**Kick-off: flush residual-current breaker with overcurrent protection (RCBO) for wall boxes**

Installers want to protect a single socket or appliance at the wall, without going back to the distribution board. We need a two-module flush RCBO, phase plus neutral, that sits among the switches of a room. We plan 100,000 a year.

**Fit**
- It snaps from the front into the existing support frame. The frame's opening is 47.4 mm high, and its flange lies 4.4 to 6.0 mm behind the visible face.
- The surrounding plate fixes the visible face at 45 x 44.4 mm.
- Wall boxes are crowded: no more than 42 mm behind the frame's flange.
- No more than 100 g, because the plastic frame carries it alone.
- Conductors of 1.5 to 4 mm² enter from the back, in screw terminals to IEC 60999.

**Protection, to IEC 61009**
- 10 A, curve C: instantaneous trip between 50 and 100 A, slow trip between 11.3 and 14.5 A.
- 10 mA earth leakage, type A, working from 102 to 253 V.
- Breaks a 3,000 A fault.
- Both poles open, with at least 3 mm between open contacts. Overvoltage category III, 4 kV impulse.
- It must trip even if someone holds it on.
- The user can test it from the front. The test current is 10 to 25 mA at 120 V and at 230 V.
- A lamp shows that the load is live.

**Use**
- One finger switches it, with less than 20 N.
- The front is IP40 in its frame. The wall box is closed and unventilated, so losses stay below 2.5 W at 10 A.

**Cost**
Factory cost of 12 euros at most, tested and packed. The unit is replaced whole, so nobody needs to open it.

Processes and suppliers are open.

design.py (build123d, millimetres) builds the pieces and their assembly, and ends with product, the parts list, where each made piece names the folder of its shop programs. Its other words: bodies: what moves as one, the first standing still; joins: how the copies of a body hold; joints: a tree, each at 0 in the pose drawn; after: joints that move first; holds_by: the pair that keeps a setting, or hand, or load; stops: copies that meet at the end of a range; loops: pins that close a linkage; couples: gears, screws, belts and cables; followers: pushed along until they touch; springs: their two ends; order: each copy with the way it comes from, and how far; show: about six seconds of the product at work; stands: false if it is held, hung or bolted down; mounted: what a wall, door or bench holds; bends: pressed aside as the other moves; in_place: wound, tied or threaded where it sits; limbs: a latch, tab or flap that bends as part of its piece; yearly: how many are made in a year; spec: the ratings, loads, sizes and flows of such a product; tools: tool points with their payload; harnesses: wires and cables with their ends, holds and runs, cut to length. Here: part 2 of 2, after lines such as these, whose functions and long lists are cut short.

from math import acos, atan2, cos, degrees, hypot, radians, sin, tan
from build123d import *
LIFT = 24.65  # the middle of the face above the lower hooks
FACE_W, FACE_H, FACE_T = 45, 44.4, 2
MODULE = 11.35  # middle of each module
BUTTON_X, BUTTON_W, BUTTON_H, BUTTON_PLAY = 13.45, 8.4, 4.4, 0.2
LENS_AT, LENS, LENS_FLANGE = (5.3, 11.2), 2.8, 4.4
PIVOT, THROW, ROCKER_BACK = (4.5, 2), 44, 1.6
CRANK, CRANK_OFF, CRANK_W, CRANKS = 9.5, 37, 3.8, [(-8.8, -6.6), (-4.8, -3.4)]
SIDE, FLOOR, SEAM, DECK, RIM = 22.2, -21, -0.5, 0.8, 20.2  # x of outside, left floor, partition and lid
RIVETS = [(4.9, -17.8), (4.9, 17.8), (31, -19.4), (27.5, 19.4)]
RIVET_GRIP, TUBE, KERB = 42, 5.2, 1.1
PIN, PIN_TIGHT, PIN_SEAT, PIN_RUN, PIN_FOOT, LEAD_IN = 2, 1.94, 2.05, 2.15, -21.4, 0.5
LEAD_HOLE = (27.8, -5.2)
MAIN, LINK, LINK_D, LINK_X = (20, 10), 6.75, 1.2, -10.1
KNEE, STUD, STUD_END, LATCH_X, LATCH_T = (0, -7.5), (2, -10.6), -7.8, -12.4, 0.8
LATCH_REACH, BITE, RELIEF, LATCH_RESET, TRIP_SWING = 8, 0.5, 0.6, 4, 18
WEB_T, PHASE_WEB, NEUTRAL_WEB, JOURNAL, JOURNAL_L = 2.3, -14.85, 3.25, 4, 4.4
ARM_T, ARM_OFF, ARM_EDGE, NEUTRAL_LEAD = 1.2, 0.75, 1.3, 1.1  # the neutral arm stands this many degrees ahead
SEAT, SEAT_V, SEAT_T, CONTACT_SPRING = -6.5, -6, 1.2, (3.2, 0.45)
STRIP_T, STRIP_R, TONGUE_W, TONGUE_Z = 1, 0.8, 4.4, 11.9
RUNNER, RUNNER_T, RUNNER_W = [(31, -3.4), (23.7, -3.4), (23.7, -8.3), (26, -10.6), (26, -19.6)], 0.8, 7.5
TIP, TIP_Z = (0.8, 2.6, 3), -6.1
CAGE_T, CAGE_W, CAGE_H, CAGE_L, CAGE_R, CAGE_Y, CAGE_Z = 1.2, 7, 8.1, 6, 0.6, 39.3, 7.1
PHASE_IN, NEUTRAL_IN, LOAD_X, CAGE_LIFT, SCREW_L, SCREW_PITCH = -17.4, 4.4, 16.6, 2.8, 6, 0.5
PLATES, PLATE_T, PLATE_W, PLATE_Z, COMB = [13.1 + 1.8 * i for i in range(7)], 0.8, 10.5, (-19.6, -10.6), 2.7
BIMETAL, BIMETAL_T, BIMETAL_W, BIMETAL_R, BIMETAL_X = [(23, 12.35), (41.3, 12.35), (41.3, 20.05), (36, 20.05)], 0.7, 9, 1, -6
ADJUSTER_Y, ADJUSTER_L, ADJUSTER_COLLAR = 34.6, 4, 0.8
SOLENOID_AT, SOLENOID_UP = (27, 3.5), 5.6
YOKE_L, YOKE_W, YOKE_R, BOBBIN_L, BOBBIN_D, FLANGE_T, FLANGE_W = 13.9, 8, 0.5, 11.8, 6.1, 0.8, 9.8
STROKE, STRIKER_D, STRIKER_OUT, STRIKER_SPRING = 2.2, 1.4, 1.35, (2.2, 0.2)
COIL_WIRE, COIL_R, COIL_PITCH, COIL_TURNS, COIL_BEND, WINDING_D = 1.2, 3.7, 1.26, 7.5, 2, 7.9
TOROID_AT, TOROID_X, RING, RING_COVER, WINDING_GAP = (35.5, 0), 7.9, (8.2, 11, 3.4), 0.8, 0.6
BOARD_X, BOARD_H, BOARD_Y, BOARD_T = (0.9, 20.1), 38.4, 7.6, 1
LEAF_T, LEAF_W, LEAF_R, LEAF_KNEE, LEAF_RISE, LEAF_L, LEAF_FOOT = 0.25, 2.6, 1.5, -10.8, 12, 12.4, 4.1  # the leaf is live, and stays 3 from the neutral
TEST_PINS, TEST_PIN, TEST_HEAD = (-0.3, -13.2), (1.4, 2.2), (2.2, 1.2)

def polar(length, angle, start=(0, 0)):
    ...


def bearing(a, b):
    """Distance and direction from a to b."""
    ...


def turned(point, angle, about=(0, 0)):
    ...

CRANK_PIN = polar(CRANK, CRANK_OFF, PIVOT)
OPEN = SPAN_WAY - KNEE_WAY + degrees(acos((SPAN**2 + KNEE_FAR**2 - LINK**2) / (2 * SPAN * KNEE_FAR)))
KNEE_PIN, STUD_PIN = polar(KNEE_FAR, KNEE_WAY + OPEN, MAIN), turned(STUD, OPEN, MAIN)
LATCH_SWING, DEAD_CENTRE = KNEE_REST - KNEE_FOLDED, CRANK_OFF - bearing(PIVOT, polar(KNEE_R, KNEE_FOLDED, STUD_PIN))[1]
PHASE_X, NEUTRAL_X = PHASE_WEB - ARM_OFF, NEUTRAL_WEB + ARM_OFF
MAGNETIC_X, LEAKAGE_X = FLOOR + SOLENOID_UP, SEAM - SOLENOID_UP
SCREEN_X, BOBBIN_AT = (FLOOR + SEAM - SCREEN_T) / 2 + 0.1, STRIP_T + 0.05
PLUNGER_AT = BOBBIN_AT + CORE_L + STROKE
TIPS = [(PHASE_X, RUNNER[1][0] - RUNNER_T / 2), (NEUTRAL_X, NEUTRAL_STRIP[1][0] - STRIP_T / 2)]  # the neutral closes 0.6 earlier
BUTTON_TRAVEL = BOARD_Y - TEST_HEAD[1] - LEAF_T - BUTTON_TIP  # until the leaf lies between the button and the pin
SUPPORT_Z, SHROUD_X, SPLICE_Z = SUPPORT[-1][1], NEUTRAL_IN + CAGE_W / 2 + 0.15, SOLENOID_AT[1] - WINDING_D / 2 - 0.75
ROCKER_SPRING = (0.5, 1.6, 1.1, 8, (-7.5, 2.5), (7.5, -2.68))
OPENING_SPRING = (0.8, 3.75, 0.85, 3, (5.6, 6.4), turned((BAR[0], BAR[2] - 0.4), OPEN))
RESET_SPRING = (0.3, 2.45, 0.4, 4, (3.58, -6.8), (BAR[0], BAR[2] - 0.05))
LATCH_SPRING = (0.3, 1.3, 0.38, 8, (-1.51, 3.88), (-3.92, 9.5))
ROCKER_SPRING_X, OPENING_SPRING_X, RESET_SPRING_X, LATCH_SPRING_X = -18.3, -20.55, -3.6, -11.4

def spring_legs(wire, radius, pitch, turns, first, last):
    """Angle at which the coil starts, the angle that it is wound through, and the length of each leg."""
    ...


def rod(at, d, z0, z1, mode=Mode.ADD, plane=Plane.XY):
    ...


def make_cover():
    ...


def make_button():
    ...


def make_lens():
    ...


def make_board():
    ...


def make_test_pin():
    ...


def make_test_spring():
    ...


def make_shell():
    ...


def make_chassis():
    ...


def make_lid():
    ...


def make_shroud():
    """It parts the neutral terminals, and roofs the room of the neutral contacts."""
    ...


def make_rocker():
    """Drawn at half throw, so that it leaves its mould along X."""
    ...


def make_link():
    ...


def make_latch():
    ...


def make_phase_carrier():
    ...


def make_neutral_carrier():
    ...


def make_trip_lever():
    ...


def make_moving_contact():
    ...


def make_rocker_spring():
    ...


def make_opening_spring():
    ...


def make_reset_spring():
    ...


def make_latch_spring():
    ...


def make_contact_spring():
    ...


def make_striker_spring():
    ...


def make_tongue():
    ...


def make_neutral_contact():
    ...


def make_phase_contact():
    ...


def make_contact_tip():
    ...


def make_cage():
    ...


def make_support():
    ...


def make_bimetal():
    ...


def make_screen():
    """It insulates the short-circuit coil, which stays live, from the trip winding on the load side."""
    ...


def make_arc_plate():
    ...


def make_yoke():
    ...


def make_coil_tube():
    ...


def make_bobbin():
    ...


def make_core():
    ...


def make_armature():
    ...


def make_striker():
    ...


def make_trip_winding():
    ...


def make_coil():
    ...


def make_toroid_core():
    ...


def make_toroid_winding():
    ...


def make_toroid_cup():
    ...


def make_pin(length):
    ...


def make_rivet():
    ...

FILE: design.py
def make_screw():
    with BuildPart() as screw:
        with BuildSketch(Plane.XZ):
            Polygon((0, -SCREW_L), (1.15, -SCREW_L), (1.5, 0.35 - SCREW_L), (1.5, 0), (2.8, 0), (2.8, 1.1), (1.6, 2.4), (0, 2.4), align=None)
        revolve(axis=Axis.Z)
        with BuildSketch(Plane.XY.offset(2.4)):
            Rectangle(2.8, 0.7)
            Rectangle(0.7, 2.8)
        extrude(amount=-1.4, mode=Mode.SUBTRACT)
    return screw.part


def make_adjuster():
    with BuildPart() as screw:
        rod((0, 0), 2, -ADJUSTER_L, 0)
        chamfer(screw.edges().sort_by(Axis.Z)[0], 0.24)
        with BuildSketch():
            RegularPolygon(0.45, 6, major_radius=False)
        extrude(amount=-1.5, mode=Mode.SUBTRACT)
    return screw.part


def at(x, y, z):
    return [x, y, z + LIFT]


def front(x=0, z=0, y=0):
    return Location(Plane(at(x, y, z), x_dir=(1, 0, 0), z_dir=(0, -1, 0)))


def side(x=0, place=(0, 0), angle=0):
    return Location(Plane(at(x, *place), x_dir=(0, 1, 0), z_dir=(1, 0, 0))) * Rot(Z=angle)


def on_carrier(x, point, lead=0):
    return at(x, *turned(point, OPEN + lead, MAIN))


def terminal(x, way):
    """A terminal's frame: drawn for the lower edge, and turned over for the upper one."""
    return side(x) * Rot(X=90 + 90 * way)


def solenoid(x, way, along=0):
    return Location(Plane(at(x, SOLENOID_AT[0] + along, SOLENOID_AT[1]), x_dir=(0, 1, 0), z_dir=(0, 0, -way)))


TERMINALS = [(PHASE_IN, -1), (LOAD_X, -1), (LOAD_X, 1), (NEUTRAL_IN, -1)]
SOLENOIDS = [(MAGNETIC_X, 1), (LEAKAGE_X, -1)]
POLES = [(PHASE_X, 0), (NEUTRAL_X, NEUTRAL_LEAD)]
SCREW_Z = TONGUE_Z + STRIP_T / 2 + SCREW_L
ALONG = Rot(Y=90)

if __name__ == "__main__":
    tongue, cage, screw, arm, tip, plate = make_tongue(), make_cage(), make_screw(), make_moving_contact(), make_contact_tip(), make_arc_plate()
    yoke, core, armature, striker = make_yoke(), make_core(), make_armature(), make_striker()
    contact_spring, striker_spring, rivet, test_pin = make_contact_spring(), make_striker_spring(), make_rivet(), make_test_pin()
    assembly = Compound(children=[
        side() * make_shell(),  # Phase shell-1
        side() * make_chassis(),  # Chassis-1
        side() * make_lid(),  # Lid-1
        side() * make_shroud(),  # Shroud-1
        *[side(RIVET_GRIP / 2, place) * rivet for place in RIVETS],  # Rivet
        front() * make_cover(),  # Cover-1
        front(BUTTON_X) * make_button(),  # Test button-1
        front(*LENS_AT) * make_lens(),  # Lens-1
        side(-MODULE, PIVOT, THROW / 2) * make_rocker(),  # Rocker-1
        side(PIN_FOOT, PIVOT) * make_pin(22),  # Rocker pin-1
        side(ROCKER_SPRING_X, PIVOT) * make_rocker_spring(),  # Rocker spring-1
        side(0, CRANK_PIN, bearing(CRANK_PIN, KNEE_PIN)[1]) * make_link(),  # Link-1
        side(PIN_FOOT, MAIN) * make_pin(30),  # Main pin-1
        side(0, MAIN, OPEN) * make_phase_carrier(),  # Phase carrier-1
        side(0, MAIN, OPEN + NEUTRAL_LEAD) * make_neutral_carrier(),  # Neutral carrier-1
        side(LATCH_X, STUD_PIN, OPEN + LATCH_RESET) * Pos(*STUD).inverse() * make_latch(),  # Latch-1
        side(LATCH_SPRING_X, STUD_PIN, OPEN) * make_latch_spring(),  # Latch spring-1
        side(0, MAIN, OPEN) * make_trip_lever(),  # Trip lever-1
        side(OPENING_SPRING_X, MAIN) * make_opening_spring(),  # Opening spring-1
        side(RESET_SPRING_X, MAIN, OPEN) * make_reset_spring(),  # Reset spring-1
        *[side(x, MAIN, OPEN + lead) * arm for x, lead in POLES],  # Moving contact
        *[side(x, MAIN, OPEN + lead) * Pos(SEAT, SEAT_V) * ALONG * contact_spring for x, lead in POLES],  # Contact spring
        side(FLOOR + 0.05 + RUNNER_W / 2) * make_phase_contact(),  # Phase contact-1
        side(NEUTRAL_IN) * make_neutral_contact(),  # Neutral contact-1
        *[side(x, (y - TIP[0] / 2, TIP_Z)) * tip for x, y in TIPS],  # Contact tip
        *[front(FLOOR + 0.05, PLATE_Z[0], y + PLATE_T) * plate for y in PLATES],  # Arc plate
        *[terminal(*place) * tongue for place in TERMINALS[:3]],  # Tongue
        *[terminal(*place) * Pos(CAGE_Y, -CAGE_Z) * Rot(0, 90, 180) * cage for place in TERMINALS],  # Cage
        *[terminal(*place) * Pos(CAGE_Y, -SCREW_Z) * Rot(X=90) * screw for place in TERMINALS],  # Terminal screw
        side(BIMETAL_X) * make_support(),  # Bimetal support-1
        side(BIMETAL_X) * make_bimetal(),  # Bimetal-1
        Pos(*at(BIMETAL_X, ADJUSTER_Y, SUPPORT_Z + STRIP_T / 2 + ADJUSTER_L)) * make_adjuster(),  # Calibration screw-1
        *[solenoid(*place) * yoke for place in SOLENOIDS],  # Yoke
        solenoid(*SOLENOIDS[0], BOBBIN_AT) * make_coil_tube(),  # Coil tube-1
        solenoid(*SOLENOIDS[1], BOBBIN_AT) * make_bobbin(),  # Bobbin-1
        *[solenoid(*place, BOBBIN_AT) * ALONG * core for place in SOLENOIDS],  # Core
        *[solenoid(*place, PLUNGER_AT) * ALONG * armature for place in SOLENOIDS],  # Armature
        *[solenoid(*place, PLUNGER_AT) * ALONG * striker for place in SOLENOIDS],  # Striker
        *[solenoid(*place, STRIP_T) * ALONG * striker_spring for place in SOLENOIDS],  # Striker spring
        front(MAGNETIC_X, SOLENOID_AT[1], SOLENOID_AT[0] + (YOKE_L + FLANGE_T - COIL_TURNS * COIL_PITCH) / 2) * Rot(Y=180) * make_coil(),  # Short-circuit coil-1
        solenoid(*SOLENOIDS[1], BOBBIN_AT) * ALONG * make_trip_winding(),  # Trip winding-1
        side(SCREEN_X) * make_screen(),  # Coil screen-1
        side(TOROID_X, TOROID_AT) * make_toroid_core(),  # Toroid core-1
        side(TOROID_X, TOROID_AT, 180) * make_toroid_winding(),  # Toroid winding-1
        side(TOROID_X, TOROID_AT) * make_toroid_cup(),  # Toroid cup-1
        front(y=BOARD_Y + BOARD_T) * make_board(),  # Board-1
        front(BUTTON_X, y=BOARD_Y) * Rot(90, 90, 0) * make_test_spring(),  # Test spring-1
        *[front(BUTTON_X, z, BOARD_Y - up) * test_pin for z, up in zip(TEST_PINS, (0, LEAF_T))],  # Test pin
    ])

SILVER, CASE = "#c4c7c8 paint", "#eceeee plastic"
MADE = {
    "Phase shell": ("PA6 V0", CASE), "Chassis": ("PA6 V0", CASE), "Lid": ("PA6 V0", CASE), "Shroud": ("PA6 V0", CASE),
    "Cover": ("PC V0", SILVER), "Rocker": ("PC V0", SILVER), "Test button": ("PC V0", SILVER), "Lens": ("PC", "clear"),
    "Phase carrier": ("PBT-GF30 V0", "black plastic"), "Neutral carrier": ("PBT-GF30 V0", "black plastic"),
    "Trip lever": ("PBT-GF30 V0", "#c8b48c plastic"), "Bobbin": ("PA6 V0", CASE), "Coil tube": ("PA6 V0", CASE), "Striker": ("PBT-GF30 V0", "black plastic"),
    "Coil screen": ("vulcanised fibre", "#a8483a plastic"), "Link": ("stainless spring steel 301", "stainless steel"), "Latch": ("steel DC01", "zinc steel"),
    "Rocker spring": ("stainless spring steel 301", "stainless steel"), "Opening spring": ("stainless spring steel 301", "stainless steel"),
    "Reset spring": ("stainless spring steel 301", "stainless steel"), "Contact spring": ("spring steel", "steel"), "Striker spring": ("stainless steel 304", "stainless steel"),
    "Moving contact": ("copper ETP", "silver"), "Phase contact": ("copper ETP", "copper"), "Neutral contact": ("copper ETP", "copper"),
    "Contact tip": ("silver contact AgSnO2", "silver"), "Tongue": ("copper ETP", "copper"), "Cage": ("steel DC01", "zinc steel"),
    "Arc plate": ("steel DC01", "nickel"), "Bimetal support": ("steel DC01", "nickel"), "Bimetal": ("bimetal strip steel", "nickel"),
    "Yoke": ("steel DC01", "zinc steel"), "Core": ("cold-heading steel C10C", "nickel"), "Armature": ("cold-heading steel C10C", "nickel"),
    "Short-circuit coil": ("copper ETP", "copper"), "Trip winding": ("copper winding", "copper"),
    "Toroid core": ("nanocrystalline iron ribbon", "steel"), "Toroid winding": ("copper winding", "copper"),
    "Toroid cup": ("PA6 V0", CASE), "Latch spring": ("stainless spring steel 301", "stainless steel"),
    "Board": ("FR4", "green plastic"), "Test spring": ("stainless spring steel 301", "silver"), "Test pin": ("brass C260", "silver"),
}
BOUGHT = {"Rivet": "RIVET 2x42", "Rocker pin": "ISO2338 2x22", "Main pin": "ISO2338 2x30", "Terminal screw": "ISO7045 M3x6", "Calibration screw": "ISO4026 M2x4"}

RIGHT, LEFT, AHEAD, BEHIND, UP, DOWN = [1, 0, 0], [-1, 0, 0], [0, -1, 0], [0, 1, 0], [0, 0, 1], [0, 0, -1]
ON = {"rocker": THROW, "latch": LATCH_RESET}


def put(*copies, way=RIGHT, travel=45):
    return {"put": list(copies), "from": way, "travel": travel}


def copies(name, count):
    return [f"{name}-{n + 1}" for n in range(count)]


def spring_tips(sizes, x, centre, angle=0):
    start, sweep_angle, first, last = spring_legs(*sizes)
    tips = [polar(leg, a + way * 90, polar(sizes[1], a)) for leg, a, way in ((first, start, -1), (last, start + sweep_angle, 1))]
    return [at(x + rise, *turned(tip, angle, centre)) for tip, rise in zip(tips, (0, sizes[2] * sweep_angle / 360))]


def torsion(copy, first, last, *place):
    tips = spring_tips(*place)
    return {"copy": copy, "from": [first, tips[0]], "to": [last, tips[1]]}


def solenoid_steps(n, way):
    return [put(f"Core-{n}", way=AHEAD, travel=10), put(f"Yoke-{n}", way=way, travel=15), put(f"Striker spring-{n}", way=BEHIND, travel=20),
            {"group": f"plunger {n}", "steps": [{"put": [f"Armature-{n}"]}, put(f"Striker-{n}", way=AHEAD, travel=6)]}, put(f"@plunger {n}", way=BEHIND, travel=20)]


def terminal_steps(n):
    return [put(f"Cage-{n}", way=BEHIND, travel=10), put(f"Terminal screw-{n}", way=[0, 0, TERMINALS[n - 1][1]], travel=8)]


def wire_end(copy, by, place, out, **more):
    return {"on": copy, "by": by, "at": at(*place), "out": out, **more}


def pads(ref):
    return {"board": "Board-1", "ref": ref, "out": BEHIND}


def harness(name, after, a, b, way, size, *nets, **holds):
    """The way lists free lengths, holds and the points that the fitter leads it through."""
    return {"name": name, "after": after, "ends": {"a": a, "b": b}, "holds": holds, "runs": [["a", *[at(*step) if isinstance(step, tuple) else step for step in way], "b"]],
            "wires": [[net, f"a.{pin}", f"b.{pin}", *size] for pin, net in enumerate(nets, 1)]}


def fine(colour):
    return f"AWG30 PTFE {colour}", 0.03


# Wiring. The moving leads are fine braid in a silicone sleeve. All joints are made on the bench, but for the weld on the support's tab at the open rim.
HARNESSES = [
    harness("Phase braid", "@thermal trip", wire_end("Moving contact-1", "weld", (PHASE_X, *turned((ARM_EDGE, 5), OPEN, MAIN)), [0.6, 0.8, -0.1]),
            wire_end("overload", "weld", (-3, 24, BIMETAL[0][1] + BIMETAL_T / 2), [-0.7, 0.5, 0.5]), [14, (-10, 27.5, 14.8)], ("1 mm2 silicone brown", 10), "L_POLE"),
    harness("Phase primary", "@terminal 3", wire_end("Bimetal support-1", "weld", (18, 31.8, SUPPORT_Z - STRIP_T / 2), [-0.8, -0.3, -0.5], after="@load path"),
            wire_end("Tongue-3", "weld", (17.3, 37, 4.2), [-0.7, -0.2, -0.7]), [36, (11, 31.5, 11.5), (4.5, 33.5, 9.5), (3.3, 35.3, 4.5), (7, 36, 1.4), (12, 36, 1.4)], ("1 mm2 PTFE brown", 10), "L_LOAD"),
    harness("Neutral primary", "@terminal 3", wire_end("Moving contact-2", "weld", (NEUTRAL_X, *turned((ARM_EDGE, 5), OPEN + NEUTRAL_LEAD, MAIN)), [0, 0.7, -0.7]),
            wire_end("Tongue-2", "weld", (17.3, 37, -4.2), [-0.7, -0.2, 0.7]), [34, (3.5, 26.5, 9), (2.8, 28.5, 3), (3.5, 32, -0.3), (8, 35, -1), (12, 35.3, -1)], ("1 mm2 silicone blue", 10), "N"),
    harness("Toroid leads", "@board", wire_end("Toroid winding-1", "lead", (9.7, 29.3, 1), AHEAD, row=RIGHT, pitch=1), pads("L2"), [23, (14, 20, 3)], fine("white"), "REF", "SENSE"),
    harness("Trip leads", "@leakage trip", wire_end("Trip winding-1", "lead", (LEAKAGE_X, 38, SPLICE_Z), AHEAD, row=RIGHT, pitch=1), pads("L1"),
            [3, "tape", 72, (-4, 28.5, -4.5), (3, *LEAD_HOLE), (12, 28, -6), (17, 29, -13), (17, 21, -13), (12, 14, -16)], fine("red"), "AC", "L",
            tape={"by": "tape", "on": "Trip winding-1", "at": at(LEAKAGE_X, 34, SPLICE_Z), "along": AHEAD}),
    harness("Phase feed", "@board", wire_end("Tongue-3", "solder", (17.4, 39.5, 4.2), DOWN), pads("J1"), [37, (19, 34, 0), (18, 22, -10)], fine("brown"), "L_LOAD"),
    harness("Neutral feed", "@board", wire_end("Tongue-2", "solder", (15.4, 39.5, -4.2), UP), pads("J2"), [40, (15.4, 30, -3), (11, 18, -8), (10.2, 11.5, -10)], fine("blue"), "N"),
    harness("Test feed", "@board", wire_end("Moving contact-2", "weld", (NEUTRAL_X + ARM_T / 2, *turned((1.5, -5.5), OPEN + NEUTRAL_LEAD, MAIN)), RIGHT), pads("J3"), [26, (14, 19, 0)],
            ("AWG30 silicone black", 0.03), "N_POLE"),
]

product = {
    "name": "Wall-box RCBO module 1P+N C10 10 mA",
    "yearly": 100000,
    "pieces": {name: {"folder": name.lower().replace(" ", "_").replace("-", "_"), "material": material, "finish": finish} for name, (material, finish) in MADE.items()}
    | {name: {"bought": size} for name, size in BOUGHT.items()},
    "bodies": {
        "case": ["Phase shell-1"], "rocker": ["Rocker-1"], "link": ["Link-1"], "latch": ["Latch-1"], "trip": ["Trip lever-1"],
        "carriers": ["Phase carrier-1", "Neutral carrier-1"], "phase wipe": ["Moving contact-1"], "neutral wipe": ["Moving contact-2"],
        "short circuit": ["Armature-1", "Striker-1"], "leakage": ["Armature-2", "Striker-2"], "test": ["Test button-1"],
        **{f"clamp {n}": [f"Terminal screw-{n}"] for n in (1, 2, 3, 4)}, **{f"cage {n}": [f"Cage-{n}"] for n in (1, 2, 3, 4)},
    },
    "joins": [
        ["Cover-1", "Phase shell-1", "snap"], ["Cover-1", "Chassis-1", "snap"],
        # light fits for handling: in service the chassis holds the lens, the yokes the cores, and the springs the strikers
        ["Lens-1", "Cover-1", "press"], ["Core-1", "Coil tube-1", "press"], ["Core-2", "Bobbin-1", "press"],
        ["Striker-1", "Armature-1", "press"], ["Striker-2", "Armature-2", "press"],
        *[[copy, "Phase shell-1", "press"] for copy in ("Main pin-1", "Rocker pin-1", "Bimetal support-1")],
        # resistance welds
        ["Contact tip-1", "Phase contact-1", "weld"], ["Contact tip-2", "Neutral contact-1", "weld"], ["Bimetal-1", "Bimetal support-1", "weld"],
        ["Short-circuit coil-1", "Phase contact-1", "weld"], ["Short-circuit coil-1", "Tongue-1", "weld"],
        # varnish on the windings, resin in the cup, locking lacquer on the screw
        ["Trip winding-1", "Bobbin-1", "glue"], ["Toroid winding-1", "Toroid core-1", "glue"], ["Toroid winding-1", "Toroid cup-1", "glue"],
        ["Calibration screw-1", "Bimetal support-1", "glue"],
        ["Test pin-1", "Board-1", "solder"], ["Test pin-2", "Board-1", "solder"], ["Test spring-1", "Test pin-2", "solder"],
    ],
    "joints": [
        {"name": "rocker", "type": "hinge", "on": "case", "moves": "rocker", "at": at(-MODULE, *PIVOT), "axis": LEFT, "range": [0, THROW], "after": {"latch": 0}},
        {"name": "link", "type": "hinge", "on": "rocker", "moves": "link", "at": at(sum(CRANKS[0]) / 2, *CRANK_PIN), "axis": RIGHT},
        {"name": "carriers", "type": "hinge", "on": "case", "moves": "carriers", "at": at(PHASE_WEB, *MAIN), "axis": RIGHT},
        {"name": "latch", "type": "hinge", "on": "carriers", "moves": "latch", "at": at(LATCH_X + LATCH_T / 2, *STUD_PIN), "axis": LEFT,
         "range": [0, LATCH_SWING], "after": {"rocker": DEAD_CENTRE, "leakage": STROKE * 2 / 3}},
        {"name": "trip", "type": "hinge", "on": "carriers", "moves": "trip", "at": at(-6, *MAIN), "axis": LEFT, "range": [0, TRIP_SWING]},
        *[{"name": name, "type": "hinge", "on": "carriers", "moves": name, "at": at(x, *MAIN), "axis": LEFT, "range": [0, 14]}
          for name, (x, lead) in zip(("phase wipe", "neutral wipe"), POLES)],
        *[{"name": name, "type": "slide", "on": "case", "moves": name, "at": at(x, SOLENOID_AT[0] + PLUNGER_AT + 2, SOLENOID_AT[1]), "axis": AHEAD,
           "range": [0, STROKE], "after": ON}
          for name, (x, way) in zip(("short circuit", "leakage"), SOLENOIDS)],
        {"name": "test", "type": "slide", "on": "case", "moves": "test", "at": at(BUTTON_X, FACE_T, 0), "axis": BEHIND, "range": [0, BUTTON_TRAVEL]},
        *[{"name": f"clamp {n}", "type": "hinge", "on": "case", "moves": f"clamp {n}", "at": at(x, CAGE_Y, way * 14), "axis": [0, 0, -way],
           "range": [0, 360 * CAGE_LIFT / SCREW_PITCH]} for n, (x, way) in enumerate(TERMINALS, 1)],
        *[{"name": f"cage {n}", "type": "slide", "on": "case", "moves": f"cage {n}", "at": at(x, CAGE_Y, way * TONGUE_Z), "axis": [0, 0, way], "range": [0, CAGE_LIFT]}
          for n, (x, way) in enumerate(TERMINALS, 1)],
    ],
    "couples": [{"follows": f"cage {n}", "drive": f"clamp {n}", "ratio": SCREW_PITCH / 360, "between": [f"Cage-{n}", f"Terminal screw-{n}"]} for n in (1, 2, 3, 4)],
    "limbs": [{"name": "overload", "of": "Bimetal-1", "box": [[BIMETAL[0][0] - 1, BIMETAL[0][1] - 1, -BIMETAL_W], [BIMETAL[1][0] - 1.5, BIMETAL[0][1] + 1, BIMETAL_W]],
               "at": at(BIMETAL_X, BIMETAL[1][0] - 1.5, BIMETAL[0][1]), "axis": RIGHT, "range": [0, 5.5], "after": ON, "holds_by": "load"}],
    "loops": [{"between": ["link", "latch"], "at": at(LATCH_X + LATCH_T / 2, *KNEE_PIN), "axis": RIGHT}],
    "followers": [{"joint": "trip", "between": ["Trip lever-1", "Striker-1", "Striker-2", "overload", "Latch-1"], "toward": -1},
                  {"joint": "phase wipe", "between": ["Moving contact-1", "Contact tip-1", "Trip lever-1"], "toward": -1},
                  {"joint": "neutral wipe", "between": ["Moving contact-2", "Contact tip-2"], "toward": -1}],
    "stops": [
        {"joint": "rocker", "at": 0, "between": ["Rocker-1", "Phase shell-1"]}, {"joint": "rocker", "at": THROW, "between": ["Rocker-1", "Phase shell-1"]},
        {"joint": "latch", "at": 0, "between": ["Latch-1", "Phase carrier-1"]}, {"joint": "latch", "at": LATCH_SWING, "between": ["Phase carrier-1", "Chassis-1"]},
        *[{"joint": f"cage {n}", "at": end, "between": [f"Cage-{n}", tongue]} for n, tongue in enumerate([*copies("Tongue", 3), "Neutral contact-1"], 1) for end in (0, CAGE_LIFT)],
        {"joint": "trip", "at": 0, "between": ["Trip lever-1", "Latch-1"]}, {"joint": "trip", "at": TRIP_SWING, "between": ["Trip lever-1", "Phase carrier-1"]},
        *[{"joint": name, "at": end, "between": pair} for n, name in ((1, "short circuit"), (2, "leakage"))
          for end, pair in ((0, [f"Armature-{n}", "Phase shell-1"]), (STROKE, [f"Armature-{n}", f"Core-{n}"]))],
        {"joint": "test", "at": 0, "between": ["Test button-1", "Cover-1"]},
        {"joint": "test", "at": BUTTON_TRAVEL, "between": ["Test button-1", "Test pin-1"]},  # with the leaf between them
    ],
    "bends": [["Test spring-1", "Test button-1"]],
    "springs": [
        torsion("Rocker spring-1", "rocker", "case", ROCKER_SPRING, ROCKER_SPRING_X, PIVOT),
        torsion("Opening spring-1", "case", "carriers", OPENING_SPRING, OPENING_SPRING_X, MAIN),
        torsion("Reset spring-1", "trip", "carriers", RESET_SPRING, RESET_SPRING_X, MAIN, OPEN),
        torsion("Latch spring-1", "link", "trip", LATCH_SPRING, LATCH_SPRING_X, STUD_PIN, OPEN),
        *[{"copy": f"Contact spring-{n}", "from": ["carriers", on_carrier(x, (SEAT, SEAT_V), lead)], "to": [name, on_carrier(x, (-ARM_EDGE, SEAT_V), lead)]}
          for n, name, (x, lead) in zip((1, 2), ("phase wipe", "neutral wipe"), POLES)],
        *[{"copy": f"Striker spring-{n}", "from": ["case", at(x, SOLENOID_AT[0] + STRIP_T, SOLENOID_AT[1])], "to": [name, at(x, SOLENOID_AT[0] + PLUNGER_AT, SOLENOID_AT[1])]}
          for n, name, (x, way) in zip((1, 2), ("short circuit", "leakage"), SOLENOIDS)],
    ],
    "order": [
        {"put": ["Phase shell-1"]},
        {"group": "phase path", "steps": [
            {"group": "weldment", "steps": [{"put": ["Phase contact-1"]}, put("Contact tip-1", way=AHEAD, travel=5),
                                            put("Short-circuit coil-1", way=UP, travel=10), put("Tongue-1", way=DOWN, travel=10)]},
            {"put": ["@weldment"]}, put("Coil tube-1", way=AHEAD, travel=20), *solenoid_steps(1, LEFT), *terminal_steps(1)]},
        put("@phase path"), put(*copies("Arc plate", len(PLATES))), put("Main pin-1"), put("Opening spring-1"),
        {"group": "phase pole", "steps": [{"put": ["Phase carrier-1"]}, put("Moving contact-1", way=LEFT, travel=10), put("Contact spring-1", way=LEFT, travel=10)]},
        {"group": "thermal trip", "steps": [{"put": ["Bimetal support-1"]}, put("Bimetal-1", travel=12), put("Calibration screw-1", way=UP, travel=8)]},
        {"group": "thermal path", "steps": [{"put": ["@phase pole", "@thermal trip"]}]},
        put("@thermal path"), put("Latch-1"), put("Trip lever-1"), put("Link-1"), put("Latch spring-1"), put("Reset spring-1"),
        {"group": "rocker", "steps": [{"put": ["Rocker-1"]}, put("Rocker spring-1", way=BEHIND, travel=25), put("Rocker pin-1")]},
        put("@rocker"),
        {"group": "leakage trip", "steps": [{"put": ["Bobbin-1"]}, {"put": ["Trip winding-1"], "in_place": "wound"}, *solenoid_steps(2, RIGHT)]},
        put("Coil screen-1"), put("@leakage trip"), put("Chassis-1"),
        {"group": "neutral path", "steps": [{"put": ["Neutral contact-1"]}, put("Contact tip-2", way=AHEAD, travel=5), *terminal_steps(4)]},
        put("@neutral path"),
        {"group": "neutral pole", "steps": [{"put": ["Neutral carrier-1"]}, put("Moving contact-2", travel=10), put("Contact spring-2", travel=10)]},
        {"group": "toroid", "steps": [{"put": ["Toroid core-1"]}, {"put": ["Toroid winding-1"], "in_place": "wound"}, put("Toroid cup-1", travel=10)]},
        *[{"group": f"terminal {n}", "steps": [{"put": [f"Tongue-{n}"]}, *terminal_steps(n)]} for n in (2, 3)],
        {"group": "board", "steps": [{"put": ["Board-1"]}, put("Test pin-1", way=AHEAD, travel=5), put("Test spring-1", way=AHEAD, travel=5), put("Test pin-2", way=AHEAD, travel=5)]},
        {"group": "load path", "steps": [{"put": ["@neutral pole", "@toroid", "@terminal 2", "@terminal 3", "@board"]}, put("Shroud-1", way=DOWN, travel=25)]},
        put("@load path"), put("Lid-1"), put(*copies("Rivet", len(RIVETS)), travel=50),
        {"group": "front", "steps": [{"put": ["Cover-1"]}, put("Lens-1", "Test button-1", way=BEHIND, travel=15)]},
        put("@front", way=AHEAD, travel=20),
    ],
    "show": [{"move": ON, "seconds": 1.2}, {"light": True, "seconds": 1.2}, {"move": {"test": BUTTON_TRAVEL}, "seconds": 0.7},
             {"move": {"leakage": STROKE}, "seconds": 0.4}, {"move": {"latch": 60}, "seconds": 0.5}, {"light": False, "seconds": 0.1},
             {"move": {"rocker": 20, "latch": 48, "leakage": 0}, "seconds": 0.3, "steady": True}, {"move": {"rocker": 9, "latch": 27}, "seconds": 0.25, "steady": True},
             {"move": {"rocker": 0, "latch": 0}, "seconds": 0.25, "steady": True}, {"move": {"test": 0}, "seconds": 0.7}],
    "harnesses": HARNESSES,
    # IP40 is that of the front in its frame; the terminals in the wall box are IP20
    "spec": {"volts": 230, "amps": 10, "hz": 50, "ka": 3, "bil_kv": 4, "watts_lost": 1.8, "cooling": "air", "ip": 40, "grams": 79,
             "size": [FACE_W, None, 2 * LIFT], "mates": [["Cover-1", "two-module wall-box frame"], *[[cage, "screw terminal 4 mm2"] for cage in copies("Cage", 4)]],
             "swap": {"pull": AHEAD, "grip": "Cover-1", "release": "hooks", "live": False, "tools": True},
             "work": [{"drive": "rocker", "by": "finger", "out": "carriers", "travel": 26}]},
    "stands": False,
    "mounted": ["Cover-1"],
}
product["pieces"]["Test spring"]["flexible"] = True
